**Hand-over note: body shop visit, floor pan station**

The customer welds car bodies. Two operators carry floor pans by hand from a rack to the welding fixture, and the works doctor wants that stopped. They need a hand-guided overhead rail manipulator that picks up a pan, travels with it and sets it down. Other body shops have asked for the same, so we expect 20 a year.

**Panel**
- Up to 70 kg, 1 mm sheet.
- May be gripped only at six places: two on its floor, 847 mm apart, and two on each side flange, 435 to 530 mm higher.
- Locating hole and slots are 16 mm wide. It must sit within 1 mm in the gripper.

**Movement**
- 7 m of travel in one line, pushed at up to 1 m/s with no more than 60 N. A run into the end at that speed must do no harm.
- 1.6 m of lift over a level floor, at 0.4 m/s empty and about 0.25 m/s loaded.
- An operator may shove with 200 N.
- 300 panels a day, 250 days a year, for five years.

**Hall**
- Five cross beams, flange 100 mm wide, underside 4,150 mm above the floor, spaced 2,600, 2,440, 2,440 and 2,600 mm.
- The beams carry 600 kg plus the panel.
- The aisle is 3.2 m wide, centred on the line. Parked, nothing may hang below 1.5 m.
- Weld spatter and dust. Electricity, and air at 0.6 MPa (0.69 at most), 600 l/min, at the near end.

**Safety**
- The panel stays held if the supply fails, and can't be released in mid-air.
- 100 mm between the moving gripper and any fixed hand hold (ISO 13854).

Mid-priced: it competes with other made-to-order lifting gear.

We are a light-crane maker with turning, welding, grinding, sawing, laser cutting, folding, milling and coating. Our suppliers cover castings, forgings, extrusions, mouldings, gears, hardening, drives, controls and pneumatics.

The designer's answer:

## What the panel and the shove ask for

The gripper must reach six places on a deep panel, so I allow 146 kg for it, an estimate. With the panel, 216 kg hangs: 216 × 9.81 = 2,120 N. With carriage and lift I reckon on 440 kg moving, which at 1 m/s carries 220 J.

The other hard case is a shove of 200 N on a hold about 2.0 m below the carriage: 400 N m at the top.

## Layout

| Choice | Taken | Weighed | Why it loses |
|---|---|---|---|
| Track | two rails, 1,400 apart | one rail | A sideways shove of 400 N m shifts only 290 N between two rails. One rail must resist it within its own width. |
| Lift | two air balancers, one rope each | one balancer | It needs a bore of about 344 instead of 246, and a panel on one rope spins. |
| Lift power | air | two electric hoists | They need synchronising, and force control to let the panel settle on its fixture. Two cylinders on one air line pull alike. |
| Cylinder | short piston turning a rope drum | upright cylinder | 1.6 m of stroke doesn't fit in the 0.9 m between carriage and gripper. |
| Grip | toggle clamps | vacuum cups | Cups let go when the supply fails. |

No cross travel is asked for, so there is no bridge.

## Rails that follow the hall's beams

Each rail has four lengths, 3,000 + 2,440 + 2,440 + 3,000, so every seam lies in a hanger's shoe under a beam. Half the moving weight, 2.2 kN, in the middle of a 2.6 m span gives 1.4 kN m. The section has about 39 cm³, so it sees some 36 MPa.

The near buffer stops stand 1,570 in from the rail's end to leave room for the closed air coils. Travel is 10,880 − 1,570 − 2 × 312 − 670 = 8,016 mm.

Four trolleys run on 16 acetal wheels. Only the right ones have side rollers; the left ones float 3 mm each way, so an error of gauge within that can't bind them. Two end buffers take 120 J each.

## Two metres of rope from 100 mm of piston

The drum winds 2 × π × 81 = 509 mm a turn, so just under four turns give 2,032 mm. Its ball screw has a lead of 25, and the piston moves 100 mm. The groove has the same lead, so the rope always leaves at one place.

The piston's ring area is 45,600 mm². At 0.6 MPa it pushes with 27.3 kN, and 27.3 × 25 / 509 gives 1,340 N on a rope. Round the pressure chamber the housing's wall is 4 mm: 0.69 × 246 / (2 × 4) = 21 MPa.

If a rope loses its load, the piston would whip it up. Two sprung pawls then fly out into a toothed ring, from an estimated 1.2 m/s.

## Keeping the raised gripper still

Three posts hang from the carriage. At the top the air stays on and pulls the loaded gripper against their buffers with 2,690 − 2,120 = 570 N, before friction. Cups with 45° cones centre it.

## Holding the poles against a shove

Operators push two poles on braced outriggers. Sandwich plates with M8 screws let poles and posts be shifted. At the outrigger's root one plate face holds about 4.5 kN by friction at a radius of 53 mm, or 240 N m, which is short of 400. Two 10 mm dowels, 76 apart, take it instead: 5.3 kN each, 67 MPa in shear.

## Gripper

A welded frame of square and rectangular tube carries six clamps and the rests they press against, so clamping force closes inside the frame. The toggles go over centre and stay shut without air. Shims set each to shut 0.5 closer than the sheet is thick.

| Axis | Needed | Available |
|---|---|---|
| Travel | 440 × 9.81 × 0.01 = 43 N | by hand |
| Lift | 2,120 N | 2,690 N at 0.6 MPa |
| Centre clamp, if two carry the panel | 343 N × 0.234 m = 80 N m | 120 N m |
| End clamp, if four carry it | 172 N × 0.107 m = 18 N m | 120 N m |
| Pin slides | weight of pin and carrier | 360 N |
| Side pins, hold-down | seating only | 480 N |

## Pieces at 20 a year

This volume pays for no casting or moulding tools. The rail, about 435 m a year, does justify an extrusion die.

| Family | Material | Process, and what it asks |
|---|---|---|
| Rails, hanger shoes | aluminium 6063-T6 | extruded, sawn; one constant section |
| Trolley bodies | aluminium 6061-T6 | milled; both axle seats in one set-up |
| Wheels, drums | acetal | turned |
| Frames, poles, posts | S235 tube | sawn, welded, coated; vents in closed tubes, bushes round through screws |
| Sandwich plates | S355 | laser; one plate thickness, 8 |
| Housing | S235 tube | bored, welded, then ground and hard-chromed |
| Balancer ends, pistons | 6061-T6 | turned from solid |
| Brake ring; pawls | 450 HB wear steel; C45 | laser; pawls hardened |
| Brake rods | 42CrMo4 | turned |
| Fixed jaws, clamp carriers | S235 | sawn bright bar |
| End fingers | C45 | laser, hardened |
| Locating pins | tool steel O1 | turned, hardened, ground |
| Hood, box covers | DC01 | laser, folded |

Bought: clamps, guided cylinders, ball screws, bearings, seals, hooks, shackles, buffers, foam pads, valves and hoses.

## Air, with no electric part

Two yellow coils run on taut wires beside the rails, one for the lift and one for the gripper. Coils round the ropes take air down. All four chamber ports have hose-burst valves.

The empty gripper hangs at about 0.3 MPa. An interlock permits unclamping only between 0.1 and 0.25 MPa, when the fixture carries the panel.

## Assembly and service

1. Weld the frames. Ream each root plate together with its trolley beam, then coat.
2. Build screw, drum and brake on the cover. Slide them into the housing, then add piston, sleeve and cap.
3. Hang and level the rails, run in the trolleys, fit the stops and pin on the carriage.
4. Add balancers, outriggers, poles and posts.
5. Shim the gripper to a master panel, hook it on and connect the air.

A rope is changed through a window in the housing. Worn guide tips unbolt.

## Check against the brief

| Target | Verdict |
|---|---|
| 70 kg | to be tested: 79% of the lift's force at 0.6 MPa, before friction |
| 7 m travel | to be checked when the dampers are chosen: 8.0 m now, of which those at both ends together may take no more than 1.0 |
| 1.6 m lift | met: 1.77 m, where the handles reach a level floor |
| 0.4 and 0.25 m/s | to be tested; set at the throttle |
| Push of 60 N | to be tested; the coils add to the 43 N |
| End hit at 1 m/s | missed: the buffers take 240 J for 220, but the hangers' grip along the rails is unproven, and the cups hold the loaded gripper with only about 570 N sideways. Stopping it in 60 mm takes 216 × 1² / (2 × 0.06) = 1,800 N. Hydraulic dampers must replace the buffers, with a stroke so long that the gripper neither slides nor tips off its posts, at the cost of some spare travel; then the hangers' grip is to be tested |
| 600 kg | to be weighed: 470 kg, perhaps 520 with balancers turned from solid and the gripper at 146; dampers, guards and stronger poles and outriggers must share the other 80 |
| 3.2 m aisle | met: 1.45 m to the pendant's side |
| 1.5 m clear when parked | met while the air is on: 1.71 m. Without it the gripper may sink 0.27 m before its handles reach the limit; the leakage over the longest stop is to be measured, and a parking latch added if it sinks further |
| 100 mm at a hand hold | missed when the gripper swings: only while it hangs plumb does it pass 140 mm from a padded pole grip. The home valve sits on the outermost post, since one on the pole would need a trip finger, which would pass at 96 mm. A fixed guard, on poles, outriggers and root dowels that bear the blow, must still keep the gripper 100 mm from each grip at its widest swing; that swing and the blow have to be worked out |
| 600 l/min | not shown: 450 for the lift and an estimated 100 for the gripper make 550, too near the limit for an estimate. The peak with both at work is to be worked out; a receiver at the near end must cover any excess |
| Panel within 1 mm | to be tested; the 15 mm pin leaves 0.5 each way in its hole |
| Five years | to be tested. At 1.2 million turns a year the screw lasts (45 / 21.6)³ = 9 million turns, 7.5 years. Thrust bearing, seals and rope are unproven. |
| Held without supply, no release in mid-air | to be tested |
| Six gripping places | met: a clamp and a rest at each, 847 apart on the floor and 435 to 530 higher at the sides; the hold-down touches the panel elsewhere, but only presses it into its seat |
| Five beams | met: two hangers under each, one for each rail, spaced 2,600, 2,440, 2,440 and 2,600, with their clamps' seats at 4,150 |
| Shove of 200 N | to be tested; 67 MPa in the root dowels |
| Spatter and dust | to be tested; the hoses lie open to spatter, so they are of a spatter-proof grade, whose stiffness may add to the push. The supply coils' hose is 12 thick outside, like a plain one: any thicker, and the closed coils would outgrow their room at the near stops |
| Mid price | not costed; this must be done, and compared with other made-to-order lifting gear, before release |

Trade-offs, of which only the first is settled:
- No shaft joins the drums, so operators keep the lowered gripper level.
- The fixture must also bear about 30 kg of the gripper before the clamps open. Whether it can is still to be asked of the customer.
- The pole grips hang at head height, so 6 mm of foam covers them, which makes them 40 thick and lets a hand still close round them. Pads of 15 mm lie under the pole ends. The guards must be padded too, and so must the gripper's handles, whose lower runs hang at 1.77 m when it is raised.
- A panel 200 mm off the ropes tilts the gripper by an estimated 10°. The customer has yet to say where the panel's centre of gravity lies; eyes, balancers and posts can then be shifted toward it, the eyes by at most 50 mm forward or 25 back.

The model that follows doesn't yet have the dampers, nor the guards with their stronger poles, outriggers and root dowels, nor the padding of the gripper's handles, and these hold up its release.

design.py (build123d, millimetres) builds the pieces and their assembly, and ends with product, the parts list, where each made piece names the folder of its shop programs. Its other words: bodies: what moves as one, the first standing still; joins: how the copies of a body hold; joints: a tree, each at 0 in the pose drawn; stops: copies that meet at the end of a range; loops: pins that close a linkage; couples: gears, screws, belts and cables; springs: their two ends; cables: drawn only; order: each copy with the way it comes from, and how far; show: about six seconds of the product at work; stands: false if it is held, hung or bolted down; mounted: what a wall, door or bench holds; carries: the load of its use; yearly: how many are made in a year; spec: the ratings, loads, sizes and flows of such a product; drives: what moves each axis; tools: tool points with their payload; tolerances: datums, sizes and fits that matter, by piece. Part 1 of 6:

FILE: design.py
"""Overhead rail manipulator: a hand-pushed carriage, two air balancers and a gripper for car body panels.

x runs across the rails, y along them, z up. A side is +1 (right) or -1 (left).
Heights are given above the hall's floor. The product hangs from the roof, so its own z = 0 is DATUM, its lowest point when raised.
"""
import math

from build123d import *


# ---------------------------------------------------------------- stock and standard parts
# Hollow sections: width, height, wall, corner radius
TUBE_60, TUBE_50, TUBE_40 = (60, 60, 4, 6), (50, 50, 3, 5), (40, 40, 3, 5)
TUBE_80_60, TUBE_80_40, TUBE_30_50 = (80, 60, 3, 5), (80, 40, 2, 3), (30, 50, 3, 4)
CAP_T, CAP_INSET, VENT_D = 3, 1, 4.2
PITCH = {4: 0.7, 5: 0.8, 6: 1, 8: 1.25, 10: 1.5, 12: 1.75, 16: 2, 9.73: 0.907, 13.16: 1.337}
CLEAR = {4: 4.5, 5: 5.5, 6: 6.6, 8: 9, 10: 11, 12: 13, 16: 17}
BUSH = {6: (11, 2), 8: (14, 2.5), 12: (20, 3)}  # by screw: diameter and wall of the bush that is welded through a hollow section
DOWEL_TIGHT, DOWEL_FREE = 5.98, 6.1  # holes for dowels of 6
G18, G14 = 9.73, 13.16  # ISO 228 G1/8 and G1/4
CAP_HEAD = {4: (7, 3), 5: (8.5, 4), 6: (10, 5), 8: (13, 6)}  # ISO 4762: head, key
HEX_HEAD = {8: (13, 5.3, 6.8), 10: (16, 6.4, 8.4), 12: (18, 7.5, 10.8), 16: (24, 10, 14.8)}  # ISO 4017, 4032: flats, head, nut
WASHER = {8: (8.4, 16, 1.6), 10: (10.5, 20, 2), 16: (17, 30, 3)}  # ISO 7089
SHIM_T = 3  # every shim is a pack of leaves from 0.1 to 1, made up at assembly and drawn as one
POST_BUFFER, END_BUFFER, BUFFER_STUD = (40, 30), (45, 90), 23  # two end buffers take the loaded carriage's 220 J at 1 m/s
WHEEL_BEARING, BRAKE_BEARING, THRUST_BEARING = (12, 28, 8), (35, 55, 10), (60, 85, 17)  # 6001, 6907, 51112
EYE_BOLT, EYE_SHANK, EYE_COLLAR = (60, 20, 36, 20, 36), 27, 35  # eye bolt M8: shank, collar, ring outside, ring inside, height
# Push-in fittings: tube, thread, its length, flats, height
FITTINGS = {"Speed fitting": (6, G18, 6, 13, 27), "Fitting 8": (8, G14, 7, 16, 21), "Burst valve 8": (8, G14, 7, 16, 30), "Burst valve 12": (12, G14, 7, 20, 36),
            "Throttle fitting": (12, G14, 7, 20, 34), "Check fitting": (12, G14, 7, 20, 40), "Branch fitting": (6, G14, 7, 19, 32)}

# ---------------------------------------------------------------- track
GAUGE, RAIL_Z = 1400, 3900
BAY, END_RAIL_L, RAIL_FAR, OVERHANG = 2440, 3000, 6380, 400  # each seam lies in a hanger's shoe, which carries both ends
SEAMS = [RAIL_FAR - END_RAIL_L - k * BAY for k in range(3)]
RAIL_NEAR = SEAMS[-1] - END_RAIL_L  # near end
RAIL_W, RAIL_H, RAIL_BOX, RAIL_WALL, RAIL_ROOF, RAIL_LIP, RAIL_SLOT = 70, 102, 68, 4.6, 6, 7, 22
RAIL_NECK, RAIL_HEAD_W, RAIL_HEAD_T = 8, 44, 8
SPLICE, SPLICE_HOLES, SPLICE_Z = (280, 22, 6), (70, 120), 81
LIP_DOWEL, LIP_DOWEL_X, LIP_TIGHT, LIP_FREE = (4, 20), 29, 3.98, 4.1  # two dowels line up the running lips at a seam
STOP, STOP_HOLES, HOSE_STACK = (100, 60, 50), (35, 60), 1570  # the near stops leave 1,790 for a supply coil, which closes to 1,750 with its straight lead
STOP_Z = RAIL_LIP + STOP[2] / 2
END_PLATE_T, END_PLATE_SCREWS = 10, [(-18, STOP_Z), (18, STOP_Z)]
WIRE_AT, FILTER_AT, FILTER_PITCH = (195, 65), (110, 54), 68  # beside and above the rail's slot
WIRE_X, WIRE_Z, WIRE_TAKE_UP = GAUGE / 2 + WIRE_AT[0], RAIL_Z + WIRE_AT[1], 35  # the eye bolts' nuts strain the wire to 500 N
WIRE_END = WIRE_TAKE_UP + EYE_BOLT[4]
HANGER_Y = [RAIL_NEAR + OVERHANG, *reversed(SEAMS), RAIL_FAR - OVERHANG]
SHOE_L, SHOE_W, SHOE_TOP, SHOE_LIP, SHOE_PLAY = 80, 64, 26, 8, 0.4
HANGER_ROD, BEAM_CLAMP_Z, BEAM_CLAMP_T = 140, 4105, 12  # a nut above and below the clamp's plain hole levels the rail by 8 each way

# ---------------------------------------------------------------- trolleys
TROLLEY_Y = (-310, 360)
TROLLEY_L, TROLLEY_T, TROLLEY_LOW, TROLLEY_TOP, TONGUE_W, TONGUE_DROP, PIN_DROP = 220, 16, 10, 52, 56, 64, 40
WHEEL_D, WHEEL_W, WHEEL_LIP, WHEEL_BEAD, WHEELBASE = 54, 15, 2.5, 27.4, 100
AXLE_Z = RAIL_LIP + WHEEL_D / 2
AXLE_D, AXLE_SHOULDER, AXLE_END, CLIP_D, CLIP_GROOVE = 15, 15, 26, 11.5, 1.1
ROLLER_D, ROLLER_H, ROLLER_Y = 21, 9.8, 80  # side rollers guide on the right rail only; the left trolleys float 3 each way in theirs
BUMPER, BUMPER_PITCH, SUNK_HEAD = (46, 50, 12), 20, (11, 6.5)  # the counterbore is for ISO 4762 M6
CHEEK_T, CHEEK_L, CHEEK_BOLTS = 10, 120, 38
TROLLEY_LUG_T, CHEEK_CROWN = 8, (24, 26)  # the crown: half its width, and its height over the pin

# ---------------------------------------------------------------- carriage
CARRIAGE_W, CARRIAGE_L, CARRIAGE_Y, CARRIAGE_Z = 1430, 930, 25, 3795
SIDE_X = GAUGE / 2 - TROLLEY_T / 2 - CHEEK_T - TUBE_60[0] / 2
SIDE_L = CARRIAGE_L - 2 * TUBE_60[0]
TROLLEY_BEAM_X, TROLLEY_BEAM_L = GAUGE / 2 - TROLLEY_T / 2 + TUBE_30_50[0] / 2, SIDE_L - 4
TWIN_SIDE = (TUBE_60[0] + CHEEK_T + TUBE_30_50[0], TUBE_60[1])  # a side with the trolley beam that is bolted along it
TWIN_X = SIDE_X + (TWIN_SIDE[0] - TUBE_60[0]) / 2
# Sandwich plates: screws along and across the tube. They are tightened to 12 N m, and then hold 9 kN by friction.
PLATE_T, PLATE_EDGE, FRAME_BOLTS, TUBE_BOLTS, POLE_BOLTS = 8, 13, (80, 69), (72, 59), (72, 49)
ROOT_DOWEL, ROOT_DOWEL_PITCH, ROOT_TIGHT, ROOT_FREE = (10, 40), 76, 9.98, 10.02  # two dowels keep a push on the pole from turning the outrigger on the trolley beam
UNDER_Z = CARRIAGE_Z - TUBE_60[1] / 2 - PLATE_T
GUSSET_T, CORNER_GUSSET, ARM_GUSSET = 5, (55, 55), (70, 20)
POLE_X, POLE_Y, POLE_TOP, POLE_FOOT, POLE_FOOT_T, GRIP = 1325, -172, 3860, 1855, 5, (28, 2, 130)
GRIP_FOAM, POLE_PAD = (6, 10), (54, 15)  # foam round and under the grip; width and thickness of the pad under the pole's foot, which ends clear of the pendant
DATUM, OUTRIGGER_Z = POLE_FOOT - POLE_FOOT_T - GRIP[2] - GRIP_FOAM[1], 3782
OUTRIGGER_ROOT, OUTRIGGER_TIP = TWIN_X + TWIN_SIDE[0] / 2 + PLATE_T, POLE_X - TUBE_40[0] / 2 - PLATE_T
BRACE_X, BRACE_ANGLE = 1045, 54
BRACE_L = (OUTRIGGER_TIP - BRACE_X) / math.cos(math.radians(BRACE_ANGLE))
POST_X, POST_Y, POST_FOOT, CRANK_X, PIN_ARM_Y, CRANK_ROOT = 640, 105, 3130, 1185, -25, 612
LEG_CLAMP_Z, LEG_L, LEG_LAP = 3180, 230, 50
# The skid of each leg under the carriage has a buffer behind the ropes and one in front of them
SKID_X, LANDING_Y, SKID_END = POST_X - (TUBE_50[0] + TUBE_40[0]) / 2, (155, -300), 28

# ---------------------------------------------------------------- balancer, about its own axis z, y up
BALANCER_X, ROPE_Y, BALANCER_Z = 330, -45, 3500  # the ropes hang in line with the gripper's centre of gravity
HOUSING_D, HOUSING_L, BORE = 254, 460, 246
END_T, SPIGOT_L, SPIGOT_BORE, SPIGOT_PLAY, CAP_FLOOR = 20, 26, 202, 0.1, 6  # the cap's floor is thicker than the cover's: it bears the air
END_Z = HOUSING_L / 2
EAR_AT, EAR_R, EAR_BLEND, EAR_BOSS_T, EAR_ANGLES, END_CHAMFER = 137, 12, 12, 20, (30, 150, 270), 1
RELIEF_D, RELIEF_L, RELIEF_RAMP = 249, 16, 6  # the seals go in at the cap's end, over a ramp of 14 degrees
CAP_SPIGOT_L, CAP_GROOVE = 32, (240.4, 24, 28.8)  # floor, from, to: O-ring 240 x 3.5
LUG_X, LUG_Y, LUG_T, LUG_R, LUG_PLAY = 108, 103, 20, 20, 0.6
LIFT, LEAD, ROPE_R, ROPE_D, DEAD_TURNS = 2032, 25, 81, 5, 2
ROPE_X = BALANCER_X + ROPE_R
TURNS = LIFT / (2 * math.pi * ROPE_R)
STROKE = TURNS * LEAD
SCREW_D, SCREW_FROM, SCREW_PILOT, KEY_PIN_R, KEY_ANGLES = 40, -170, 4, 14, range(0, 360, 60)
NUT_D, NUT_L, NUT_FLANGE_D, NUT_FLANGE_T, NUT_PCD, NUT_ANGLES = 63, 90, 93, 14, 78, range(0, 360, 60)
DRUM_D, DRUM_FROM, DRUM_TO, GROOVE_TIP, GROOVE_ANGLE = 168, -15, 170, 3, 60
SPARE_STROKE = 1  # 20 of rope are left when the gripper has landed, so that the pull goes to the posts and not to the collar
SCREW_SHOULDER = DRUM_TO + NUT_FLANGE_T + SPARE_STROKE
WRAPS, ANCHOR_ANGLE, ANCHOR_HOLE, FERRULE = round(TURNS) + DEAD_TURNS, 42, 8.2, (12, 20)
RETAINER_D, RETAINER_T, RETAINER_IN, RETAINER_OUT, RETAINER_BORE = 90, 4, 6.4, 5, 52
THRUST_Z = DRUM_FROM - RETAINER_T - THRUST_BEARING[2]
PISTON_L, PISTON_RIM, PISTON_HUB_D, PISTON_RECESS, PISTON_PLAY = 34, 24, 90, 4, 1
PISTON_Z = THRUST_Z + PISTON_RECESS - PISTON_L
PISTON_GROOVE, BAND_GROOVE, LIP_GROOVE = (237.4, 14, 19.8), (242.8, 24, 29.8), (60, 6.5, 14)  # floor, from, to: O-ring 237 x 5, guide strip 5.6 x 1.5, U-cup 50 x 60 x 7
BAND_T, SLEEVE_PLAY = 1.5, 0.8  # the strip alone guides the piston, and only the U-cup touches the sleeve
SLEEVE_D, SLEEVE_HEAD_D, SLEEVE_HEAD_L, SLEEVE_L = 50, 58, 58, 198
NOSE_D, NOSE_L, NOSE_GROOVE = 30, 10, (26, -7, -3.6)  # the sleeve's pilot in the cap; floor, from, to: O-ring 26 x 2.5
SLEEVE_Z = CAP_FLOOR - END_Z
ROTOR_D, ROTOR_T, ROTOR_LIP, ROTOR_Z = 170, 22, 2, END_Z - SPIGOT_L
BRAKE_BEARING_Z = ROTOR_Z + ROTOR_LIP
BORE_CLIP_D, BORE_CLIP_GROOVE, BORE_CLIP_Z = 58, 2.15, ROTOR_LIP + BRAKE_BEARING[2]  # DIN 472, 55 x 2: it keeps the rotor on its bearing while the drum slides off along the rods
COLLAR_D, COLLAR_T, SPACER_D = 54, 8, 41
# When the pawls stop the drum with 500 N m and all rope is out, a rod bears 360 MPa at its root, and its seat 300
ROD_D, ROD_SEAT, ROD_L, ROD_R, ROD_ANGLES = 26, 25, 160, 61, (90, 270)
BRAKE_T, RING_D, RING_TIP, RING_ROOT, RING_TEETH, RING_PHASE = 6, 242, 92, 100, 12, 35
RING_SCREW_R, RING_ANGLES = 112, range(0, 360, 60)
PAWL_AT, PAWL_TAIL, PAWL_REST, PAWL_SWING = (62, 0), (-6, -24), (-9, 22), 15.5
PAWL_ANGLES = {"pawl": 0, "second pawl": 180}  # opposed, so that their thrusts cancel at the rotor's bearing
PIVOT_D, PIVOT_HEAD, PAWL_PLAY = 12, 18, 0.6
SPRING_D, SPRING_WIRE, SPRING_L, SPRING_FREE, SPRING_COILS = 8, 0.5, 24, 30, 22  # the pawl starts to catch at a rope speed of 1.2 m/s
SEAT_AT, SEAT_SCREWS = (PAWL_AT[0] + PAWL_TAIL[0] - SPRING_L, PAWL_TAIL[1]), [(-7, 0), (-7, -17)]
O_RINGS = {"Piston O-ring": (237, 5), "Cap O-ring": (240, 3.5), "Bolt O-ring": (26, 2.5), "Port O-ring": (8, 2)}
GUIDE_T, GUIDE_WALL, GUIDE_DROP, GUIDE_ANGLES, ROPE_HOLE = 20, 12, 131, (294, 326), 17
WINDOW, WINDOW_Z, WINDOW_ANGLE = (110, 48, 12), 42, 315  # both ends of the rope's anchor hole pass it in the last turn paid out
GUARD_ARC, GUARD_Z, GUARD_SCREW_ANGLES, GUARD_SCREW_Z = (260, 372), (-60, 72), (270, 362), (-15, 62)  # the screws stay clear of the piston's track
MANIFOLD, MANIFOLD_X, GALLERY_X, GALLERY_D, MANIFOLD_SCREWS, PORT_D, PORT_SEAL = (70, 50, 25), -55, 14, 8, (56, 34), 6, (12.1, 1.5)

# ---------------------------------------------------------------- gripper frame
UPPER_Z, LOWER_Z = 2825, 2770  # centres of the two layers of tube
FRAME_TOP, FRAME_MID, FRAME_LOW = UPPER_Z + TUBE_50[1] / 2, UPPER_Z - TUBE_50[1] / 2, LOWER_Z - TUBE_80_60[1] / 2
STRINGER_X, FRONT_Y, MIDDLE_Y, REAR_Y, STRINGER_END = 600, -400, -215, 135, 350
FRAME_X, STRINGER_START = STRINGER_X + TUBE_50[0] / 2, FRONT_Y + TUBE_50[0] / 2
BEAM_END, RAISED_Y, RAISED_L, STEP_PLATE = 650, -415, 104, (84, 124)  # a raised block lies across each end of the front beam
LEVER_AT, LEVER_VALVE, LEVER_SCREWS, LEVER_PAD = (-533, -385), (44, 48, 26), [(-12, -19), (12, 19)], (56, 50, 5)
LEVER_D, LEVER_L, LEVER_LEAN, LEVER_HUB = 16, 96, 37, (22, 58)  # the hub: diameter, and height of the lever's root
MIDDLE_L, MIDDLE_MITRE, TIE_X = 1116, 60, 215
DECK, DECK_Y = (530, 370, 4), (FRONT_Y + ROPE_Y) / 2
HOOD, HOOD_Y, HOOD_FLANGE, HOOD_SCREWS, SHEET_T = (240, 210, 84), -190, 22, (200, 236), 1.5
DISTRIBUTOR, DISTRIBUTOR_Y, DISTRIBUTOR_SCREWS, PORT_PITCH = (60, 80, 56), -248, [(-15, 0), (15, 0)], 16
DISTRIBUTOR_PAD, TRIM = (60, 30, 5), (40, 40, 123)
REGULATOR, REGULATOR_Y, REGULATOR_SCREWS = (56, 56, 36), -172, [(-12, -22), (12, 22)]
VALVE, INTERLOCK, INTERLOCK_Y, VALVE_SCREWS = (110, 42, 26), (110, 50, 26), -115, [(-30, -12), (30, 12)]  # the stop valve lies on the interlock
EYE_PAD, EYE_HOLES = (115, 36, 20), (25, 0, -25, -50)  # for a panel whose centre of gravity isn't under the ropes, eyes, balancers and posts are shifted along y
EYE_MIDDLE = sum(EYE_HOLES) / len(EYE_HOLES)
LANDING_D, LANDING_H, LANDING_T, LANDING_CONE, STRIKER = 80, 20, 6, (46, 74), (70, 80, 6)
SHACKLE_L, SHACKLE_GAP, SHACKLE_WIRE, SHACKLE_PIN, SHACKLE_THREAD, EYE_H, EYE_T = 46, 33, 16, 16, 24, 40, 15.4
SHACKLE_BOW, SHACKLE_WAIST, SHACKLE_JAW, SHACKLE_W = 32, 20, 16, 66
SWAY, SWAY_FREE = 10, 200  # degrees by which the rated panel tilts the gripper if it lies 200 off the ropes; the lift from which it hangs clear of the posts
HOOK_R, HOOK_WIRE, HOOK_H, SWIVEL_D, BALL_D, BALL_Z = 30, 24, 160, 46, 50, 3320
HANG_X, HANG_FOOT, TIP, TIP_Y, TIP_SCREWS = 423, 2430, (35, 40, 282), 120, (15, 45)
CROSSBAR_L, CROSSBAR_Z = 1030, 2498
CROSSBAR_FACE = REAR_Y + TUBE_80_40[0] / 2
MIDDLE_FACE = MIDDLE_Y + TUBE_80_60[0] / 2
REST_X, REST, REST_PITCH = 480, (25, 25, 240), 26
FORK_X, FORK_PLATE_T, FORK_PITCH, FORK_T, FORK_W, FORK_KNEE, FORK_TIP, FORK_FLARE = (574, 677), 8, 28, 20, 35, 168, 268, 40
PRONG_T, KNEE_SCREWS = 15, [(0, -132), (0, -156)]
BAR_Y, BAR, BAR_PITCH = -100, (45, 20, 200), 22

# ---------------------------------------------------------------- clamps, about their own shaft, cylinder along z
CLAMP_T, CLAMP_BACK, CLAMP_FRONT, CLAMP_NOSE, CLAMP_HEAD, CLAMP_END, CLAMP_SHAFT = 50, -56, 2, 27, 105, 208, 18
CLAMP_SIDE_HOLES = [(x, z) for x in (-42, -16) for z in (55, 90)]
CLAMP_FRONT_HOLES = [(y, z) for y in (-14, 14) for z in (45, 66)]
CLAMP_DOWELS = [(-29, 45), (-29, 90)]
# Of every pair of ports and tubes the first releases (rod side: open, back, up) and the second grips
CLAMP_PORTS, CYLINDER_PORTS, SLIDE_PORTS = (116, 197), (60, 9), (-80, -35)
ARM_BACK, ARM_FACE, ARM_BRIDGE, ARM_END, ARM_HOLES = -25, -5, -68, -125, (-92, -112)
FINGER_T, FINGER_TOP, FINGER_BACK = 20, -82, ARM_FACE + SHIM_T
PANEL_T, SQUEEZE = 1, 0.5  # every clamp is shimmed to shut so much closer than the sheet is thick
# A clamp whose arm shuts square to its cylinder opens 135 degrees, one whose arm shuts in line with it 105
# Their screws are set to 90: both wide open, the two centre fingers would meet.
CENTRE_OPENING, END_OPENING, CLAMP_SWING = 135, 105, 90
CENTRE_X, CENTRE_Y, CENTRE_Z = 190, TIP_Y, 2222  # a finger shuts with its flat toe, 15 x 36, on the middle of its rest: 1 MPa on the sheet
RISER_END, STEP_T, STEP_SCREWS, STEM, FINGER_END, FOOT, TOE = -145, 14, (-33, -15), (-80, -58), -226, (70, 40, 15), -15
TIP_Z = CENTRE_Z + TOE + PANEL_T - SQUEEZE
SLIDE_TOP, SLIDE, SLIDE_STROKE, SLIDE_GAP, SLIDE_PLATE_T, SLIDE_GUIDES = 2480, (110, 48, 100), 50, 60, 12, (-39, 39)
SLIDE_SCREWS, SLIDE_DOWELS, TOOL_SCREWS, TOOL_DOWELS = (56, 24), [(0, -16), (0, 16)], (84, 30), [(-22, 0), (22, 0)]
TOOL_Z = SLIDE_TOP - SLIDE[2] - SLIDE_GAP - SLIDE_PLATE_T
CARRIER, CARRIER_FOOT, CARRIER_SCREWS, CARRIER_SEAT, PACKER = (25, 50, 295), 35, (12, 58), 12, (20, 50, 70)
BLOCK, BLOCK_PITCH, BLOCK_DOWELS, BLOCK_SEAT = (80, 100, 90), 40, 66, 40
SLIDE_X = CENTRE_X + CLAMP_FRONT + CARRIER[0] + PACKER[0] + BLOCK[0] / 2
PIN_D, PIN_L, PIN_NOSE, PIN_COLLAR, PIN_STUD = 15, 52, 14, (20, 6), 12  # the right centre pin enters a hole of 16, the other pins slots of that width
CENTRE_PIN_L, PIN_SEAT, PIN_PILOT, CENTRE_STUD = 60, 9.5, 10, 25  # with the slide out, its full diameter reaches 6.5 through the panel
PIN_CARRIER, PIN_CARRIER_Y, PIN_AT = (104, 80, 12), -18, (38, -45)  # the pin stands in front of the finger's swing
FEELER_X, FEELER, FEELER_PITCH = 350, (20, 15, 282), 18
STAND_PAD = (45, 50, 70)
DELAY, DELAY_Z, DELAY_SCREWS = (46, 38, 22), 2503, [(0, -12), (0, 12)]
BRANCH_AT, BRANCH_T, BRANCH_TOP, BRANCH_FOOT, BRANCH_FACE, BRANCH_SPLAY = (-25, 2503), 26, (24, 14), (4, -33), 30, 30
# End clamps: the shaft's x, y, z by side and station. Their brackets count outward and up from the shaft.
END_TILT, FRONT_SHAFT, MIDDLE_CLAMP_Y = 55, (800, -380, 2785), -160
END_SHAFTS = {1: {"front": FRONT_SHAFT, "middle": (785, MIDDLE_CLAMP_Y, 2690)}, -1: {"front": FRONT_SHAFT, "middle": (760, MIDDLE_CLAMP_Y, 2740)}}
END_ARM_UP, END_ARM_ROOT, END_ARM_TIP = 15, BEAM_END + PLATE_T, 765
END_RISER, END_RISER_AT, END_RISER_BOLT, END_BOLTS = (102, 50, 45), -86, -46, (-86, -60)
END_RISER_UP = END_ARM_UP + (TUBE_50[1] + END_RISER[2]) / 2
END_DOWELS = [(sum(END_BOLTS) / 2, END_RISER_UP + up) for up in (-12, 12)]
END_PAD_Z, END_PAD, END_PAD_BOLTS, PAD_T = 2822, (84, 70), (60, 46), 12
BRACKET_ROOT, BRACKET_FOOT, BRACKET_HEEL, BRACKET_WINDOW = FRAME_X + PAD_T + PLATE_T, -39, -190, (24, [(-28, 50)])
END_PLATE_THICK, VALVE_PLATE_T, END_TOE, END_FINGER_FACE = 10, 6, (32, -129), 12
BRACKET_Y = MIDDLE_CLAMP_Y - (CLAMP_T + END_PLATE_THICK) / 2
JAW_AT, JAW, JAW_PITCH, MIDDLE_JAW = -112, (40, 25), 22, (40, 40, 60)
JAW_FACE = round(END_TOE[0] * math.sin(math.radians(END_TILT)) + END_TOE[1] * math.cos(math.radians(END_TILT)) + PANEL_T - SQUEEZE, 1)
JAW_L = END_ARM_UP - TUBE_50[1] / 2 - SHIM_T - JAW_FACE
MIDDLE_JAW_SCREWS, LONG_FINGER = [(JAW_AT, -24), (JAW_AT, 0)], (30, 12, 160)
END_VALVE_AT = {"front": (74, -44), "middle": (74, -22)}
SEQUENCE, SEQUENCE_SCREWS = (56, 30, 50), [(-8, 0), (8, 0)]
VALVE_MOUNT, VALVE_MOUNT_AT, VALVE_MOUNT_SCREWS, SEQUENCE_Y = (60, 40, 45), (18, 68), [(-20, 14), (20, 14)], -4
CYLINDER, CYLINDER_L, CYLINDER_HOLES, CYLINDER_STROKE, CYLINDER_OUT = 48, 69, 32.5, 25, 32  # ISO 21287, bore 32
CYLINDER_REAR, CYLINDER_PISTON = 16, 12
SHOT_X, SHOT_Z, SHOT_PLATE, PIN_ARM_TIP, STEADY_ARM_TIP = 965, 2600, (50, 10), 985, 1220
PIN_POST_L, SHOT_PLATE_SPAN, SHOT_TAB_UP = 160, (-54, 85), -36
PRESS_BLOCK, PRESS_Z, PRESS_PAD = (80, 50, 175), 2620, (31.6, 52)
RAM_GUIDE, RAM_GUIDE_Z, RAM_BORE = (50, 45, 52), 2493, 32
PRESS_BRACKET_X, PRESS_BRACKET_T, PRESS_BRACKET_SCREWS = 56, 20, (12, 38)  # the screws stand so high in the guide and in the block
TAB, TAB_HOLES, TAB_PITCH, PENDANT_TAB_L = (90, 30, 8), 68, 25, 64
PENDANT_AT, HOME_BRACKET_Z, HOME_STRAP = (-1352, 1874), 2960, (76, 40)
SENSOR, SENSOR_BASE, SENSOR_ROLLER_D = (42, 46, 20), (22, 50), 34
ROLLER_AT = {"Seat valve": (-52, -46), "Home valve": (-55, -41)}  # the same valve, free and pressed 5; it switches at 3

# ---------------------------------------------------------------- handles and valve boxes
HANDLE_D, HANDLE_WALL, HANDLE_R = 32, 4, 64
HANDLE_ROOT, HANDLE_Y, HANDLE_Z = FRAME_X + PAD_T + PLATE_T, 300, 2750
HANDLE_OUT, HANDLE_REACH, HANDLE_SLANT, HANDLE_DROP, HANDLE_RUN, HANDLE_RISE = 96, 215, 17, 960, 285, 113
HANDLE_KNEE = (HANDLE_REACH - HANDLE_OUT) / math.tan(math.radians(HANDLE_SLANT))
HANDLE_PATH = [(0, 0, 0), (HANDLE_OUT, 0, 0), (HANDLE_REACH, 0, -HANDLE_KNEE), (HANDLE_REACH, 0, -HANDLE_DROP),
               (HANDLE_REACH, -HANDLE_RUN, -HANDLE_DROP), (HANDLE_REACH, -HANDLE_RUN, HANDLE_RISE - HANDLE_DROP)]
HANDLE_FLANGE, HANDLE_BOLTS, BUTTON_Z, STATION = 80, 54, 1900, (62, 120)
BOX, BOX_ALONG, BOX_BASE_T, BOX_END_X, BOX_HOLE, COVER_L, COVER_T = (300, 66, 62), 246, 4, 140, 36, 292, 2

# ---------------------------------------------------------------- hoses
COIL_R, BEND = 56, 3.5  # bends of 3.5 diameters
SUPPLY_D, SUPPLY_TURNS, SUPPLY_START, SUPPLY_TAIL, SUPPLY_LEAN = 12, 90, RAIL_NEAR + 200, 110, 35
SUPPLY_COILS = {1: ((925, -1620, 3930), (865, -197, 3930)), -1: ((-895, -2340, 3925), (-895, -199, 3925))}
SPARE_TURNS, SUPPLY_LEAD, SPARE_Z = 20, 430, WIRE_Z - 40  # open turns at the near end, which close up as the carriage comes
DROP_D, DROP_TURNS, DROP_L, DROP_LEAD, DROP_TURNED = 8, 22, 200, 30, 115
PILOT_D, WIRE_D = 6, 4
DROP_R = {DROP_D: COIL_R, PILOT_D: 48}  # the stop line's coil lies inside the left drop coil
# Cable ties: the section that each goes round, and the outermost hoses (x, y, radius with room) about its axis
STRAP_W, STRAP_T, STRAP_HEAD = 4.8, 1.3, (5.6, 8, 7.9)
POLE_LANE, BEARER_LANE, HANDLE_LANE, POLE_TIES = (12.5, 26.5), (6.5, 36.5), (3.2, 25.5), (2130, 2500, 3290)
OVER_PLATE = PLATE_T + 4  # a hose rises so far to clear a sandwich plate's edge
POLE_HOSES = [(k * POLE_LANE[0], POLE_LANE[1], 7) for k in (1, -1)]
CABLE_TIES = {"Pole tie": (TUBE_40, POLE_HOSES), "Outrigger tie": (TUBE_40, POLE_HOSES + [(y, x, r) for x, y, r in POLE_HOSES]),
              "Bearer tie": (TUBE_60, [(k * BEARER_LANE[0], BEARER_LANE[1], 7) for k in (1, -1)]),
              "Front beam tie": (TUBE_50, [(21, 45, 3.6)]), "Rear beam tie": (TUBE_80_60, [(14, 33.5, 3.6), (-21, 33.5, 3.6)]),
              "Handle tie": ((HANDLE_D, HANDLE_D, HANDLE_WALL, HANDLE_D / 2), [(k * HANDLE_LANE[0], HANDLE_LANE[1], 3.6) for k in (1, -1)] + [(0, HANDLE_LANE[1] + PILOT_D, 3.6)])}


# ================================================================ features that many pieces share
LOW, HIGH = (Align.CENTER, Align.CENTER, Align.MIN), (Align.CENTER, Align.CENTER, Align.MAX)
X, Y, Z = Vector(1, 0, 0), Vector(0, 1, 0), Vector(0, 0, 1)
SIDES = (1, -1)


def polar(r, angle):
    return r * math.cos(math.radians(angle)), r * math.sin(math.radians(angle))


def pair(pitch, x=0, y=0):
    return [(x + k * pitch / 2, y) for k in SIDES]


def corners(a, b, x=0, y=0):
    """Four points a by b apart, about x, y."""
    return [(x + i * a / 2, y + j * b / 2) for i in SIDES for j in SIDES]


def drill(d, depth, along, mouths, blind=False):
    """Holes in the piece being built; a blind one ends in the drill's point."""
    for mouth in mouths:
        with Locations(Plane(mouth, z_dir=along)):
            Cylinder(d / 2, depth, align=LOW, mode=Mode.SUBTRACT)
            if blind:
                with Locations((0, 0, depth)):
                    core = d - PITCH.get(d, 0)
                    Cone(core / 2, 0, 0.3 * core, align=LOW, mode=Mode.SUBTRACT)


def outline(*points):
    """A polygon; a third number rounds that corner."""
    with BuildSketch() as sketch:
        with BuildLine():
            Polyline(*[p[:2] for p in points], close=True)
        make_face()
        for x, y, r in (p for p in points if len(p) == 3):
            fillet(sketch.vertices().sort_by_distance((x, y, 0))[0], r)
    return sketch.sketch


def both_halves(*right):
    """The points of an outline that is symmetric about x = 0."""
    return [*right, *[(-p[0], *p[1:]) for p in reversed(right)]]


def rectangle(a, b, r=4, x=0, y=0):
    with BuildSketch() as sketch:
        with Locations((x, y)):
            RectangleRounded(a, b, r)
    return sketch.sketch


def plate(sketch, thickness, *holes):
    """A flat piece about z = 0; holes are (diameter, centres)."""
    with BuildPart() as piece:
        extrude(sketch, amount=thickness / 2, both=True)
        for d, centres in holes:
            with Locations(*centres):
                Hole(d / 2)
    return piece.part


def tube(section, length, across=(), upright=(), top=(), mitres=(0, 0)):
    """Hollow section along x, about its middle. across: (d, x, z) through both side walls; upright: (d, x, y) through top and bottom; top: the top wall only."""
    w, h, wall, r = section
    start, end = (h * math.tan(math.radians(m)) for m in mitres)
    with BuildPart() as piece:
        with BuildSketch(Plane.YZ):
            RectangleRounded(w, h, r)
            RectangleRounded(w - 2 * wall, h - 2 * wall, r - wall, mode=Mode.SUBTRACT)
        extrude(amount=length / 2 + h * any(mitres), both=True)
        if any(mitres):
            with BuildSketch(Plane.XZ):
                Polygon((-length / 2 - start, -h), (length / 2 - end, -h), (length / 2 + end, h), (-length / 2 + start, h), align=None)
            extrude(amount=w, both=True, mode=Mode.INTERSECT)
        for d, x, z in across:
            drill(d, w, Y, [(x, -w / 2, z)])
        for holes, depth in ((upright, h), (top, wall)):
            for d, x, y in holes:
                drill(d, depth, -Z, [(x, y, h / 2)])
    return piece.part


VENT = [(VENT_D, 0, 0)]  # lets the air out of a tube that is welded shut


def make_bush(screw, length):
    """Keeps a screw from crushing the hollow section"""
    d, wall = BUSH[screw]
    with BuildPart() as bush:
        Cylinder(d / 2, length)
        Hole(d / 2 - wall)
    return bush.part


def bushed(screws):
    return [(BUSH[screw][0], *centre) for screw, *centre in screws]


def tube_cap(section):
    return plate(rectangle(section[0] - 2 * CAP_INSET, section[1] - 2 * CAP_INSET, section[3] - CAP_INSET), CAP_T)


def gusset(a, b):
    return plate(outline((0, 0), (a, 0), (a, GUSSET_T), (GUSSET_T, b), (0, b)), GUSSET_T)


def half_section(outside, inside):
    """The sketch of a turned piece from its outer and inner lines of (diameter, z), both with z rising."""
    with BuildSketch(Plane.XZ) as sketch:
        with BuildLine():
            Polyline(*[(d / 2, z) for d, z in [*outside, *reversed(inside)]], close=True)
        make_face()
    return sketch.sketch


def turned(outside, inside=None):
    with BuildPart() as piece:
        revolve(half_section(outside, inside or [(0, outside[0][1]), (0, outside[-1][1])]), Axis.Z)
    return piece.part


def barrel(d, z0, z1, edge=0.5):
    """A plain diameter with both edges broken; a negative edge makes it a bore."""
    return [(d - 2 * edge, z0), (d, z0 + abs(edge)), (d, z1 - abs(edge)), (d - 2 * edge, z1)]


def groove(d, floor, z0, z1):
    """The sketch of a square groove from diameter d to its floor."""
    return half_section([(max(d, floor), z0), (max(d, floor), z1)], [(min(d, floor), z0), (min(d, floor), z1)])


def folded(line, length, t=SHEET_T):
    """A sheet of one section along x, bent to an inside radius of its thickness; line runs through its middle."""
    with BuildPart() as piece:
        with BuildSketch(Plane.YZ):
            with BuildLine():
                FilletPolyline(*line, radius=1.5 * t)
            trace(line_width=t)
        extrude(amount=length / 2, both=True)
    return piece.part


# ================================================================ track
RAIL_IN, RAIL_CEILING, RAIL_CHIN = RAIL_W / 2 - RAIL_WALL, RAIL_BOX - RAIL_ROOF, RAIL_H - RAIL_HEAD_T


def make_rail(length=BAY):
    right = [(RAIL_IN, RAIL_CEILING, 3), (RAIL_IN, RAIL_LIP, 0.4), (RAIL_SLOT / 2, RAIL_LIP, 1), (RAIL_SLOT / 2, 0, 1), (RAIL_W / 2, 0, 6), (RAIL_W / 2, RAIL_BOX, 8),
             (RAIL_NECK / 2, RAIL_BOX, 1.5), (RAIL_NECK / 2, RAIL_CHIN, 1.5), (RAIL_HEAD_W / 2, RAIL_CHIN, 1.5), (RAIL_HEAD_W / 2, RAIL_H, 1.5)]
    with BuildPart() as rail:
        extrude(Plane.YZ * outline(*both_halves(*right)), amount=length / 2, both=True)
        drill(CLEAR[8], RAIL_NECK, Y, [(end * (length / 2 - x), -RAIL_NECK / 2, SPLICE_Z) for end in SIDES for x in SPLICE_HOLES])
        drill(CLEAR[10], RAIL_W, Y, [(end * (length / 2 - x), -RAIL_W / 2, STOP_Z) for end in SIDES for x in STOP_HOLES])
        for end, d in zip(SIDES, (LIP_FREE, LIP_TIGHT)):
            drill(d, LIP_DOWEL[1] / 2 + 3, -end * X, [(end * length / 2, k * LIP_DOWEL_X, RAIL_LIP / 2) for k in SIDES], blind=True)
    return rail.part


def make_end_rail():
    with BuildPart() as rail:
        add(make_rail(END_RAIL_L))
        drill(CLEAR[10], RAIL_W, Y, [(HOSE_STACK + x - END_RAIL_L / 2, -RAIL_W / 2, STOP_Z) for x in STOP_HOLES])
    return rail.part


def make_splice_plate():
    return plate(rectangle(*SPLICE[:2]), SPLICE[2], (CLEAR[8], [(end * x, 0) for end in SIDES for x in SPLICE_HOLES]))


def make_hanger_shoe():
    """Slides over the rail's head; the hanger rod's tip locks it there."""
    inner, lip, chin = RAIL_HEAD_W / 2 + SHOE_PLAY, RAIL_NECK / 2 + SPLICE[2] + 1, -RAIL_HEAD_T
    right = [(inner, SHOE_PLAY, 1), (inner, chin, 1), (lip, chin, 1), (lip, chin - SHOE_LIP, 1), (SHOE_W / 2, chin - SHOE_LIP, 4), (SHOE_W / 2, 10, 4), (SHOE_W / 4, SHOE_TOP, 3)]
    with BuildPart() as shoe:
        extrude(Plane.YZ * outline(*both_halves(*right)), amount=SHOE_L / 2, both=True)
        drill(16, SHOE_TOP, -Z, [(0, 0, SHOE_TOP)])
    return shoe.part


def make_end_stop():
    """From the rail's end along x, about the buffer's axis"""
    with BuildPart() as stop:
        extrude(Plane.YZ * rectangle(*STOP[1:], 1), amount=STOP[0])
        drill(CLEAR[10], STOP[1], Y, [(x, -STOP[1] / 2, 0) for x in STOP_HOLES])
        drill(8, 20, X, [(0, y, 0) for y, _ in END_PLATE_SCREWS], blind=True)
        drill(8, BUFFER_STUD + 5, -X, [(STOP[0], 0, 0)], blind=True)
    return stop.part


def make_rail_end_plate():
    """Shuts the rail and holds the hose's carrier wire"""
    x, y = WIRE_AT
    shape = outline((-RAIL_W / 2, 0, 6), (RAIL_W / 2, 0, 6), (RAIL_W, y - 18, 20), (x + 18, y - 18, 10), (x + 18, y + 18, 10), (-RAIL_W / 2, y + 18, 6))
    return plate(shape, END_PLATE_T, (CLEAR[8], [*END_PLATE_SCREWS, WIRE_AT]), (5, [(FILTER_AT[0] + k * FILTER_PITCH / 2, FILTER_AT[1]) for k in SIDES]))


# ================================================================ trolley
def make_trolley_body():
    right = [(TONGUE_W / 2, -TONGUE_DROP, 20), (TONGUE_W / 2, -20, 12), (TONGUE_W, TROLLEY_LOW, 12), (TROLLEY_L / 2, TROLLEY_LOW, 3), (TROLLEY_L / 2, TROLLEY_TOP, 6)]
    with BuildPart() as body:
        add(plate(outline(*both_halves(*right)), TROLLEY_T, (CLEAR[16], [(0, -PIN_DROP)]), (AXLE_D, [(k * WHEELBASE / 2, AXLE_Z) for k in SIDES])))
        drill(6, 15, Y, [(k * ROLLER_Y, TROLLEY_LOW, 0) for k in SIDES], blind=True)
        for end in SIDES:
            drill(6, 20, -end * X, [(end * TROLLEY_L / 2, STOP_Z + k * BUMPER_PITCH / 2, 0) for k in SIDES], blind=True)
    return body.part


def make_trolley_bumper():
    """Meets the whole face of the end buffer; z = 0 is that face."""
    screws = [(k * BUMPER_PITCH / 2, 0) for k in SIDES]
    with BuildPart() as bumper:
        Box(*BUMPER, align=LOW)
        drill(CLEAR[6], BUMPER[2], Z, screws)
        drill(*SUNK_HEAD, Z, screws)
    return bumper.part


# From the middle to one end: 0.04 tight in the body, m5 in the bearings
AXLE_HALF = [(AXLE_D + 0.04, AXLE_SHOULDER - 1), (AXLE_D - 0.5, AXLE_SHOULDER), (WHEEL_BEARING[0] + 0.01, AXLE_SHOULDER),
             (WHEEL_BEARING[0] + 0.01, AXLE_END - 0.5), (WHEEL_BEARING[0] - 1, AXLE_END)]
AXLE_GROOVE = (CLIP_D, AXLE_SHOULDER + WHEEL_BEARING[2], AXLE_SHOULDER + WHEEL_BEARING[2] + CLIP_GROOVE)


def make_axle():
    floor, z0, z1 = AXLE_GROOVE
    with BuildPart() as axle:
        add(turned([(d, -z) for d, z in reversed(AXLE_HALF)] + AXLE_HALF))
        for span in ((z0, z1), (-z1, -z0)):
            revolve(groove(AXLE_D, floor, *span), Axis.Z, mode=Mode.SUBTRACT)
    return axle.part


WHEEL_OUT = barrel(WHEEL_D, 0, WHEEL_W, 1)
WHEEL_SEAT = (WHEEL_BEARING[1] - 0.08, WHEEL_LIP, WHEEL_LIP + WHEEL_BEARING[2])
WHEEL_IN = [(24, 0), (24, WHEEL_LIP), (WHEEL_BEAD, WHEEL_LIP), (WHEEL_BEAD, WHEEL_SEAT[2] + 1), (WHEEL_BEARING[1] + 1, WHEEL_W)]


def make_wheel():
    """The bearing is pressed past a bead, which keeps it when the acetal has crept."""
    with BuildPart() as wheel:
        revolve(half_section(WHEEL_OUT, WHEEL_IN), Axis.Z)
        revolve(groove(24, *WHEEL_SEAT), Axis.Z, mode=Mode.SUBTRACT)
    return wheel.part


ROLLER_OUT, ROLLER_IN = barrel(ROLLER_D, 0, ROLLER_H), [(8.1, 0), (8.1, ROLLER_H)]


def make_side_roller():
    return turned(ROLLER_OUT, ROLLER_IN)


def make_trolley_cheek():
    pin = RAIL_Z - PIN_DROP - CARRIAGE_Z
    shape = outline(*both_halves((CHEEK_L / 2, -26, 6), (CHEEK_L / 2, 30, 10), (CHEEK_CROWN[0], pin + CHEEK_CROWN[1], 16)))
    return plate(shape, CHEEK_T, (CLEAR[16], [(0, pin)]), (CLEAR[12], [(k * CHEEK_BOLTS, 0) for k in SIDES]))


def make_trolley_lug():
    """Stands on the trolley beam, opposite the cheek."""
    pin = RAIL_Z - PIN_DROP - CARRIAGE_Z
    shape = outline(*both_halves((CHEEK_L / 2, TUBE_30_50[1] / 2), (CHEEK_L / 2, 36, 10), (CHEEK_CROWN[0], pin + CHEEK_CROWN[1], 16)))
    return plate(shape, TROLLEY_LUG_T, (CLEAR[16], [(0, pin)]))


def make_cheek_packer():
    """Fills the gap between side and trolley beam where the outrigger is clamped round both; the outrigger's dowels end in its holes."""
    return plate(rectangle(CHEEK_L, 36, 6), CHEEK_T, (CLEAR[ROOT_DOWEL[0]], pair(ROOT_DOWEL_PITCH)))


# ================================================================ carriage
def make_carriage_beam():
    return tube(TUBE_60, CARRIAGE_W - 2 * CAP_T, top=VENT)


SIDE_SCREWS = [(12, y - CARRIAGE_Y + k * CHEEK_BOLTS, 0) for y in TROLLEY_Y for k in SIDES]


def make_carriage_side():
    return tube(TUBE_60, SIDE_L, across=bushed(SIDE_SCREWS), top=[(VENT_D, SIDE_L / 4, 0)])


def make_trolley_beam():
    dowels = [(ROOT_FREE, x, z) for x, z in pair(ROOT_DOWEL_PITCH, POLE_Y - CARRIAGE_Y)]
    return tube(TUBE_30_50, TROLLEY_BEAM_L, across=bushed(SIDE_SCREWS) + dowels)


def make_bearer():
    return tube(TUBE_60, SIDE_L, top=[(VENT_D, SIDE_L / 4, 0)])


def make_beam_cap():
    return tube_cap(TUBE_60)


def make_pole_cap():
    return tube_cap(TUBE_40)


def make_corner_gusset():
    return gusset(*CORNER_GUSSET)


def make_arm_gusset():
    return gusset(*ARM_GUSSET)


def sandwich_plate(bolts, lap=0):
    return plate(rectangle(bolts[0] + 2 * PLATE_EDGE + lap, bolts[1] + 2 * PLATE_EDGE, 6, lap / 2), PLATE_T, (CLEAR[8], corners(*bolts)))


def make_frame_plate():
    return sandwich_plate(FRAME_BOLTS)


def make_root_plate():
    """The outrigger's frame plate, with the seats of its two dowels."""
    with BuildPart() as piece:
        add(make_frame_plate())
        with Locations(*pair(ROOT_DOWEL_PITCH)):
            Hole(ROOT_TIGHT / 2)
    return piece.part


def make_tube_plate():
    return sandwich_plate(TUBE_BOLTS)


def make_outrigger_plate():
    """Its screws lie close beside the pole, so that a push on the grip can't turn it between the plates."""
    return sandwich_plate(POLE_BOLTS)


def make_pole_plate():
    """With a set screw that keeps the pole at its height."""
    with BuildPart() as piece:
        add(make_outrigger_plate())
        Hole(8 / 2)
    return piece.part

def make_leg_plate():
    return sandwich_plate(TUBE_BOLTS, LEG_LAP)


def make_outrigger():
    return tube(TUBE_40, OUTRIGGER_TIP - OUTRIGGER_ROOT, top=[(VENT_D, -100, 0)])


def make_brace():
    return tube(TUBE_40, BRACE_L, top=VENT, mitres=(90 - BRACE_ANGLE, -BRACE_ANGLE))


def make_pole():
    return tube(TUBE_40, POLE_TOP - POLE_FOOT)


def make_pole_foot():
    return plate(rectangle(TUBE_40[0] + 8, TUBE_40[1] + 8), POLE_FOOT_T, (2 * VENT_D, [(0, 0)]))


def make_pole_grip():
    d, wall, length = GRIP
    return turned([(d, 0), (d, length)], [(d - 2 * wall, 0), (d - 2 * wall, length)])


def make_pole_pad():
    """Foam under the pole's foot, round the grip"""
    size, t = POLE_PAD
    return plate(rectangle(size, size), t, (GRIP[0] - 0.1, [(0, 0)]))


def make_grip_foam():
    """From the pole pad down over the grip, closed at its end"""
    wall, floor = GRIP_FOAM
    bore, out, deep = GRIP[0] - 0.1, GRIP[0] + 2 * wall, GRIP[2] - POLE_PAD[1]
    return turned([(out, 0), (out, deep + floor - 4), (out - 8, deep + floor)], [(bore, 0), (bore, deep), (0, deep), (0, deep + floor)])


def make_steady_post():
    return tube(TUBE_50, UNDER_Z - POST_FOOT)


def make_crank_arm():
    return tube(TUBE_40, CRANK_X + TUBE_40[0] / 2 - CRANK_ROOT, top=VENT)


def make_crank_post():
    return tube(TUBE_40, UNDER_Z - TUBE_40[1] - POST_FOOT)


def make_post_leg():
    return tube(TUBE_40, LEG_L, top=VENT)


def make_leg_foot():
    return plate(rectangle(TUBE_40[0] + 8, TUBE_40[1] + 8), PLATE_T, (8, [(0, 0)]))


SKID_SPAN = LANDING_Y[0] - LANDING_Y[1]


def make_skid():
    return tube(TUBE_40, SKID_SPAN + 2 * SKID_END, top=[(CLEAR[10], k * SKID_SPAN / 2, 0) for k in SIDES])


def make_valve_tab(length=TAB[0]):
    return plate(rectangle(length, TAB[1], 2, TAB[0] - TAB_HOLES - length / 2), TAB[2], (5, [(k * TAB_PITCH / 2, 0) for k in SIDES]))


def make_pendant_tab():
    return make_valve_tab(PENDANT_TAB_L)


HOME_VALVE = Vector(0, FRAME_TOP + STRIKER[2] + SENSOR_ROLLER_D / 2 - HOME_BRACKET_Z) - ROLLER_AT["Home valve"]


def make_home_bracket():
    """Clamped to the rear of the outermost post's leg, where it is slid until the home valve switches; x outward from the leg's axis."""
    (w, h), x, y = HOME_STRAP, HOME_VALVE.X, HOME_VALVE.Y
    inner, outer = x - SENSOR[0] / 2, x + SENSOR[0] / 2
    shape = outline((-w / 2, h / 2, 4), (outer, h / 2, 4), (outer, y - 10, 3), (inner, y - 10, 3), (inner, -h / 2, 4), (-w / 2, -h / 2, 4))
    return plate(shape, PLATE_T, (CLEAR[8], pair(POLE_BOLTS[1])), (5, pair(TAB_PITCH, x, y)))


def make_home_strap():
    return plate(rectangle(*HOME_STRAP), PLATE_T, (CLEAR[8], pair(POLE_BOLTS[1])))


def make_balancer_yoke():
    """About the balancer's axis, from its lugs up to the plate under the bearer."""
    top, out = UNDER_Z - BALANCER_Z, LUG_X + 24
    with BuildSketch() as shape:
        add(outline(*both_halves((out, LUG_Y - 22, 8), (out, top - 75, 8), (42, top - 60, 12), (42, top))))
        Circle(HOUSING_D / 2 + 6, mode=Mode.SUBTRACT)
    return plate(shape.sketch, PLATE_T, (CLEAR[12], [(k * LUG_X, LUG_Y) for k in SIDES]))


# ================================================================ balancer
HOUSING_IN = [(RELIEF_D + 1, -END_Z), (RELIEF_D, 0.5 - END_Z), (RELIEF_D, RELIEF_L - END_Z), (BORE, RELIEF_L + RELIEF_RAMP - END_Z), (BORE, END_Z - 3), (BORE + 2, END_Z)]
ROPE_ANGLE = -math.degrees(math.acos(4 * ROPE_R / (HOUSING_D + BORE)))


def drill_radially(d, depth, outside, angles, z, blind=False):
    for angle in angles:
        drill(d, depth, (*polar(-1, angle), 0), [(*polar(outside / 2, angle), z)], blind)


def make_housing():
    through = HOUSING_D - BORE
    with BuildPart() as housing:
        revolve(half_section([(HOUSING_D, -END_Z), (HOUSING_D, END_Z)], HOUSING_IN), Axis.Z)
        drill_radially(ROPE_HOLE, through, HOUSING_D, [ROPE_ANGLE], 0)
        drill_radially(4, through, HOUSING_D, GUIDE_ANGLES, 0)
        for z in GUARD_SCREW_Z:
            drill_radially(4, through, HOUSING_D, GUARD_SCREW_ANGLES, z)
        with BuildSketch(Plane((0, 0, WINDOW_Z), x_dir=polar(1, WINDOW_ANGLE + 90), z_dir=polar(1, WINDOW_ANGLE))):
            RectangleRounded(*WINDOW)
        extrude(amount=HOUSING_D, mode=Mode.SUBTRACT)
    return housing.part


GUARD_D = HOUSING_D + 2 * SHEET_T


def make_rope_guard():
    """The rolled band under the rope guide; it shuts the window through which the rope is changed."""
    start, end = GUARD_ARC
    with BuildPart() as guard:
        revolve(Rot(0, 0, start) * groove(GUARD_D, HOUSING_D, *GUARD_Z), Axis.Z, end - start)
        drill_radially(ROPE_HOLE, 2 * SHEET_T, GUARD_D, [ROPE_ANGLE], 0)
        drill_radially(CLEAR[5], 2 * SHEET_T, GUARD_D, GUIDE_ANGLES, 0)
        for z in GUARD_SCREW_Z:
            drill_radially(CLEAR[4], 2 * SHEET_T, GUARD_D, GUARD_SCREW_ANGLES, z)
    return guard.part


def make_housing_lug():
    with BuildSketch() as shape:
        add(outline((LUG_X + LUG_R, LUG_Y + LUG_R, LUG_R - 1), (52, LUG_Y + LUG_R), (44, 104), (104, 44), (LUG_X + LUG_R, 54)))
        Circle(HOUSING_D / 2, mode=Mode.SUBTRACT)
    return plate(shape.sketch, LUG_T, (CLEAR[12], [(LUG_X, LUG_Y)]))


def make_ear_boss():
    """Welded to the housing's rim; the bolt of an end's ear screws into it."""
    with BuildSketch() as shape:
        add(rectangle(4 * EAR_R, 2 * EAR_R - 2, EAR_R - 3, EAR_AT - EAR_R - 1))
        Circle(HOUSING_D / 2, mode=Mode.SUBTRACT)
    return plate(shape.sketch, EAR_BOSS_T, (10, [(EAR_AT, 0)]))


EARS = [polar(EAR_AT, angle) for angle in EAR_ANGLES]


def eared_end(outside, inside):
    """A turned end whose flange is cut back to the housing's diameter, but for three ears."""
    with BuildPart() as end:
        revolve(half_section(outside, inside), Axis.Z)
        with BuildSketch() as flange:
            Circle(HOUSING_D / 2)
            with Locations(*[Rot(0, 0, angle) * Pos(EAR_AT - EAR_R, 0) for angle in EAR_ANGLES]):
                SlotCenterToCenter(2 * EAR_R, 2 * EAR_R)
            fillet([v for v in flange.vertices() if math.hypot(v.X, v.Y) < EAR_AT and abs(v.Y) > 1], EAR_BLEND)
        extrude(amount=HOUSING_L, both=True, mode=Mode.INTERSECT)
        chamfer(end.faces().sort_by(Axis.Z)[0].outer_wire().edges(), END_CHAMFER)
        drill(CLEAR[10], END_T, -Z, EARS)
    return end.part


# Both ends: z = 0 seats on the housing, the spigot points to +z
FLANGE_D = 2 * (EAR_AT + EAR_R) + 1
END_OUT = [(FLANGE_D, -END_T), (FLANGE_D, 0), (BORE - SPIGOT_PLAY, 0), (BORE - SPIGOT_PLAY, SPIGOT_L - 1), (BORE - 2, SPIGOT_L)]
CAP_OUT = [*END_OUT[:2], (RELIEF_D - SPIGOT_PLAY, 0), (RELIEF_D - SPIGOT_PLAY, RELIEF_L - 0.5), (BORE - SPIGOT_PLAY, RELIEF_L + 1), (BORE - SPIGOT_PLAY, CAP_SPIGOT_L - 1), (BORE - 2, CAP_SPIGOT_L)]
CAP_IN = [(CLEAR[16], -END_T), (CLEAR[16], CAP_FLOOR - NOSE_L - 0.5), (NOSE_D, CAP_FLOOR - NOSE_L - 0.5), (NOSE_D, CAP_FLOOR - 2.5), (NOSE_D + 2, CAP_FLOOR),
          (SPIGOT_BORE - 6, CAP_FLOOR), (SPIGOT_BORE, CAP_FLOOR + 3), (SPIGOT_BORE, CAP_SPIGOT_L)]
COVER_IN = [CAP_IN[0], (CLEAR[16], -SCREW_PILOT), (BRAKE_BEARING[0] + 0.05, -SCREW_PILOT), (BRAKE_BEARING[0] + 0.05, -0.5), (BRAKE_BEARING[0] + 1, 0),
            (SPIGOT_BORE - 6, 0), (SPIGOT_BORE, 3), (SPIGOT_BORE, SPIGOT_L)]


def make_end_cap():
    with BuildPart() as cap:
        add(eared_end(CAP_OUT, CAP_IN))
        revolve(groove(BORE, *CAP_GROOVE), Axis.Z, mode=Mode.SUBTRACT)
        drill(PORT_D + 0.5, END_T + CAP_FLOOR, Z, [(MANIFOLD_X + GALLERY_X, 0, -END_T)])
        drill(5, 14, Z, [(x, y, -END_T) for x, y in corners(*MANIFOLD_SCREWS, MANIFOLD_X)], blind=True)
    return cap.part


def make_end_cover():
    with BuildPart() as cover:
        add(eared_end(END_OUT, COVER_IN))
        drill(5, 14, -Z, [(*polar(RING_SCREW_R, a), SPIGOT_L) for a in RING_ANGLES], blind=True)
        drill(DOWEL_TIGHT, 12, -Z, [(*polar(KEY_PIN_R, a), -SCREW_PILOT) for a in KEY_ANGLES], blind=True)  # six dowels hold the ball screw's 125 N m
    return cover.part


PISTON_OUT = [(PISTON_HUB_D, 0), (BORE - 2, PISTON_L - PISTON_RIM), (BORE - PISTON_PLAY, PISTON_L - PISTON_RIM + 1), (BORE - PISTON_PLAY, PISTON_L - 1), (BORE - 2, PISTON_L)]
PISTON_IN = [(SLEEVE_D + 2, 0), (SLEEVE_D + SLEEVE_PLAY, 1), (SLEEVE_D + SLEEVE_PLAY, PISTON_L - PISTON_RECESS), (THRUST_BEARING[1] + 1, PISTON_L - PISTON_RECESS), (THRUST_BEARING[1] + 1, PISTON_L)]


def make_piston():
    with BuildPart() as piston:
        revolve(half_section(PISTON_OUT, PISTON_IN), Axis.Z)
        for gland in (PISTON_GROOVE, BAND_GROOVE):
            revolve(groove(BORE, *gland), Axis.Z, mode=Mode.SUBTRACT)
        revolve(groove(SLEEVE_D, *LIP_GROOVE), Axis.Z, mode=Mode.SUBTRACT)
    return piston.part


SLEEVE_OUT = [(NOSE_D - 1.5, -NOSE_L), (NOSE_D - SPIGOT_PLAY, 1 - NOSE_L), (NOSE_D - SPIGOT_PLAY, 0), (SLEEVE_HEAD_D - 1, 0), (SLEEVE_HEAD_D, 0.5), (SLEEVE_HEAD_D, SLEEVE_HEAD_L),
              (SLEEVE_D, SLEEVE_HEAD_L), (SLEEVE_D, SLEEVE_L - 4), (SLEEVE_D - 3, SLEEVE_L)]
SLEEVE_FLOOR = SCREW_FROM - SHIM_T - SLEEVE_Z
SLEEVE_IN = [(CLEAR[16], -NOSE_L), (CLEAR[16], SLEEVE_FLOOR), (SCREW_D + 0.1, SLEEVE_FLOOR), (SCREW_D + 0.1, SLEEVE_L - 1), (SCREW_D + 2, SLEEVE_L)]


def make_screw_sleeve():
    """Gives the piston's inner lip a smooth track over the screw; its head is the piston's lower stop, and its nose seals the centre bolt off."""
    with BuildPart() as sleeve:
        revolve(half_section(SLEEVE_OUT, SLEEVE_IN), Axis.Z)
        revolve(groove(NOSE_D, *NOSE_GROOVE), Axis.Z, mode=Mode.SUBTRACT)
    return sleeve.part


def make_sleeve_shim():
    """Makes the column of sleeve, screw, collar, bearing and spacer as long as the housing."""
    return turned([(SCREW_D - 1, 0), (SCREW_D - 1, SHIM_T)], [(CLEAR[16], 0), (CLEAR[16], SHIM_T)])
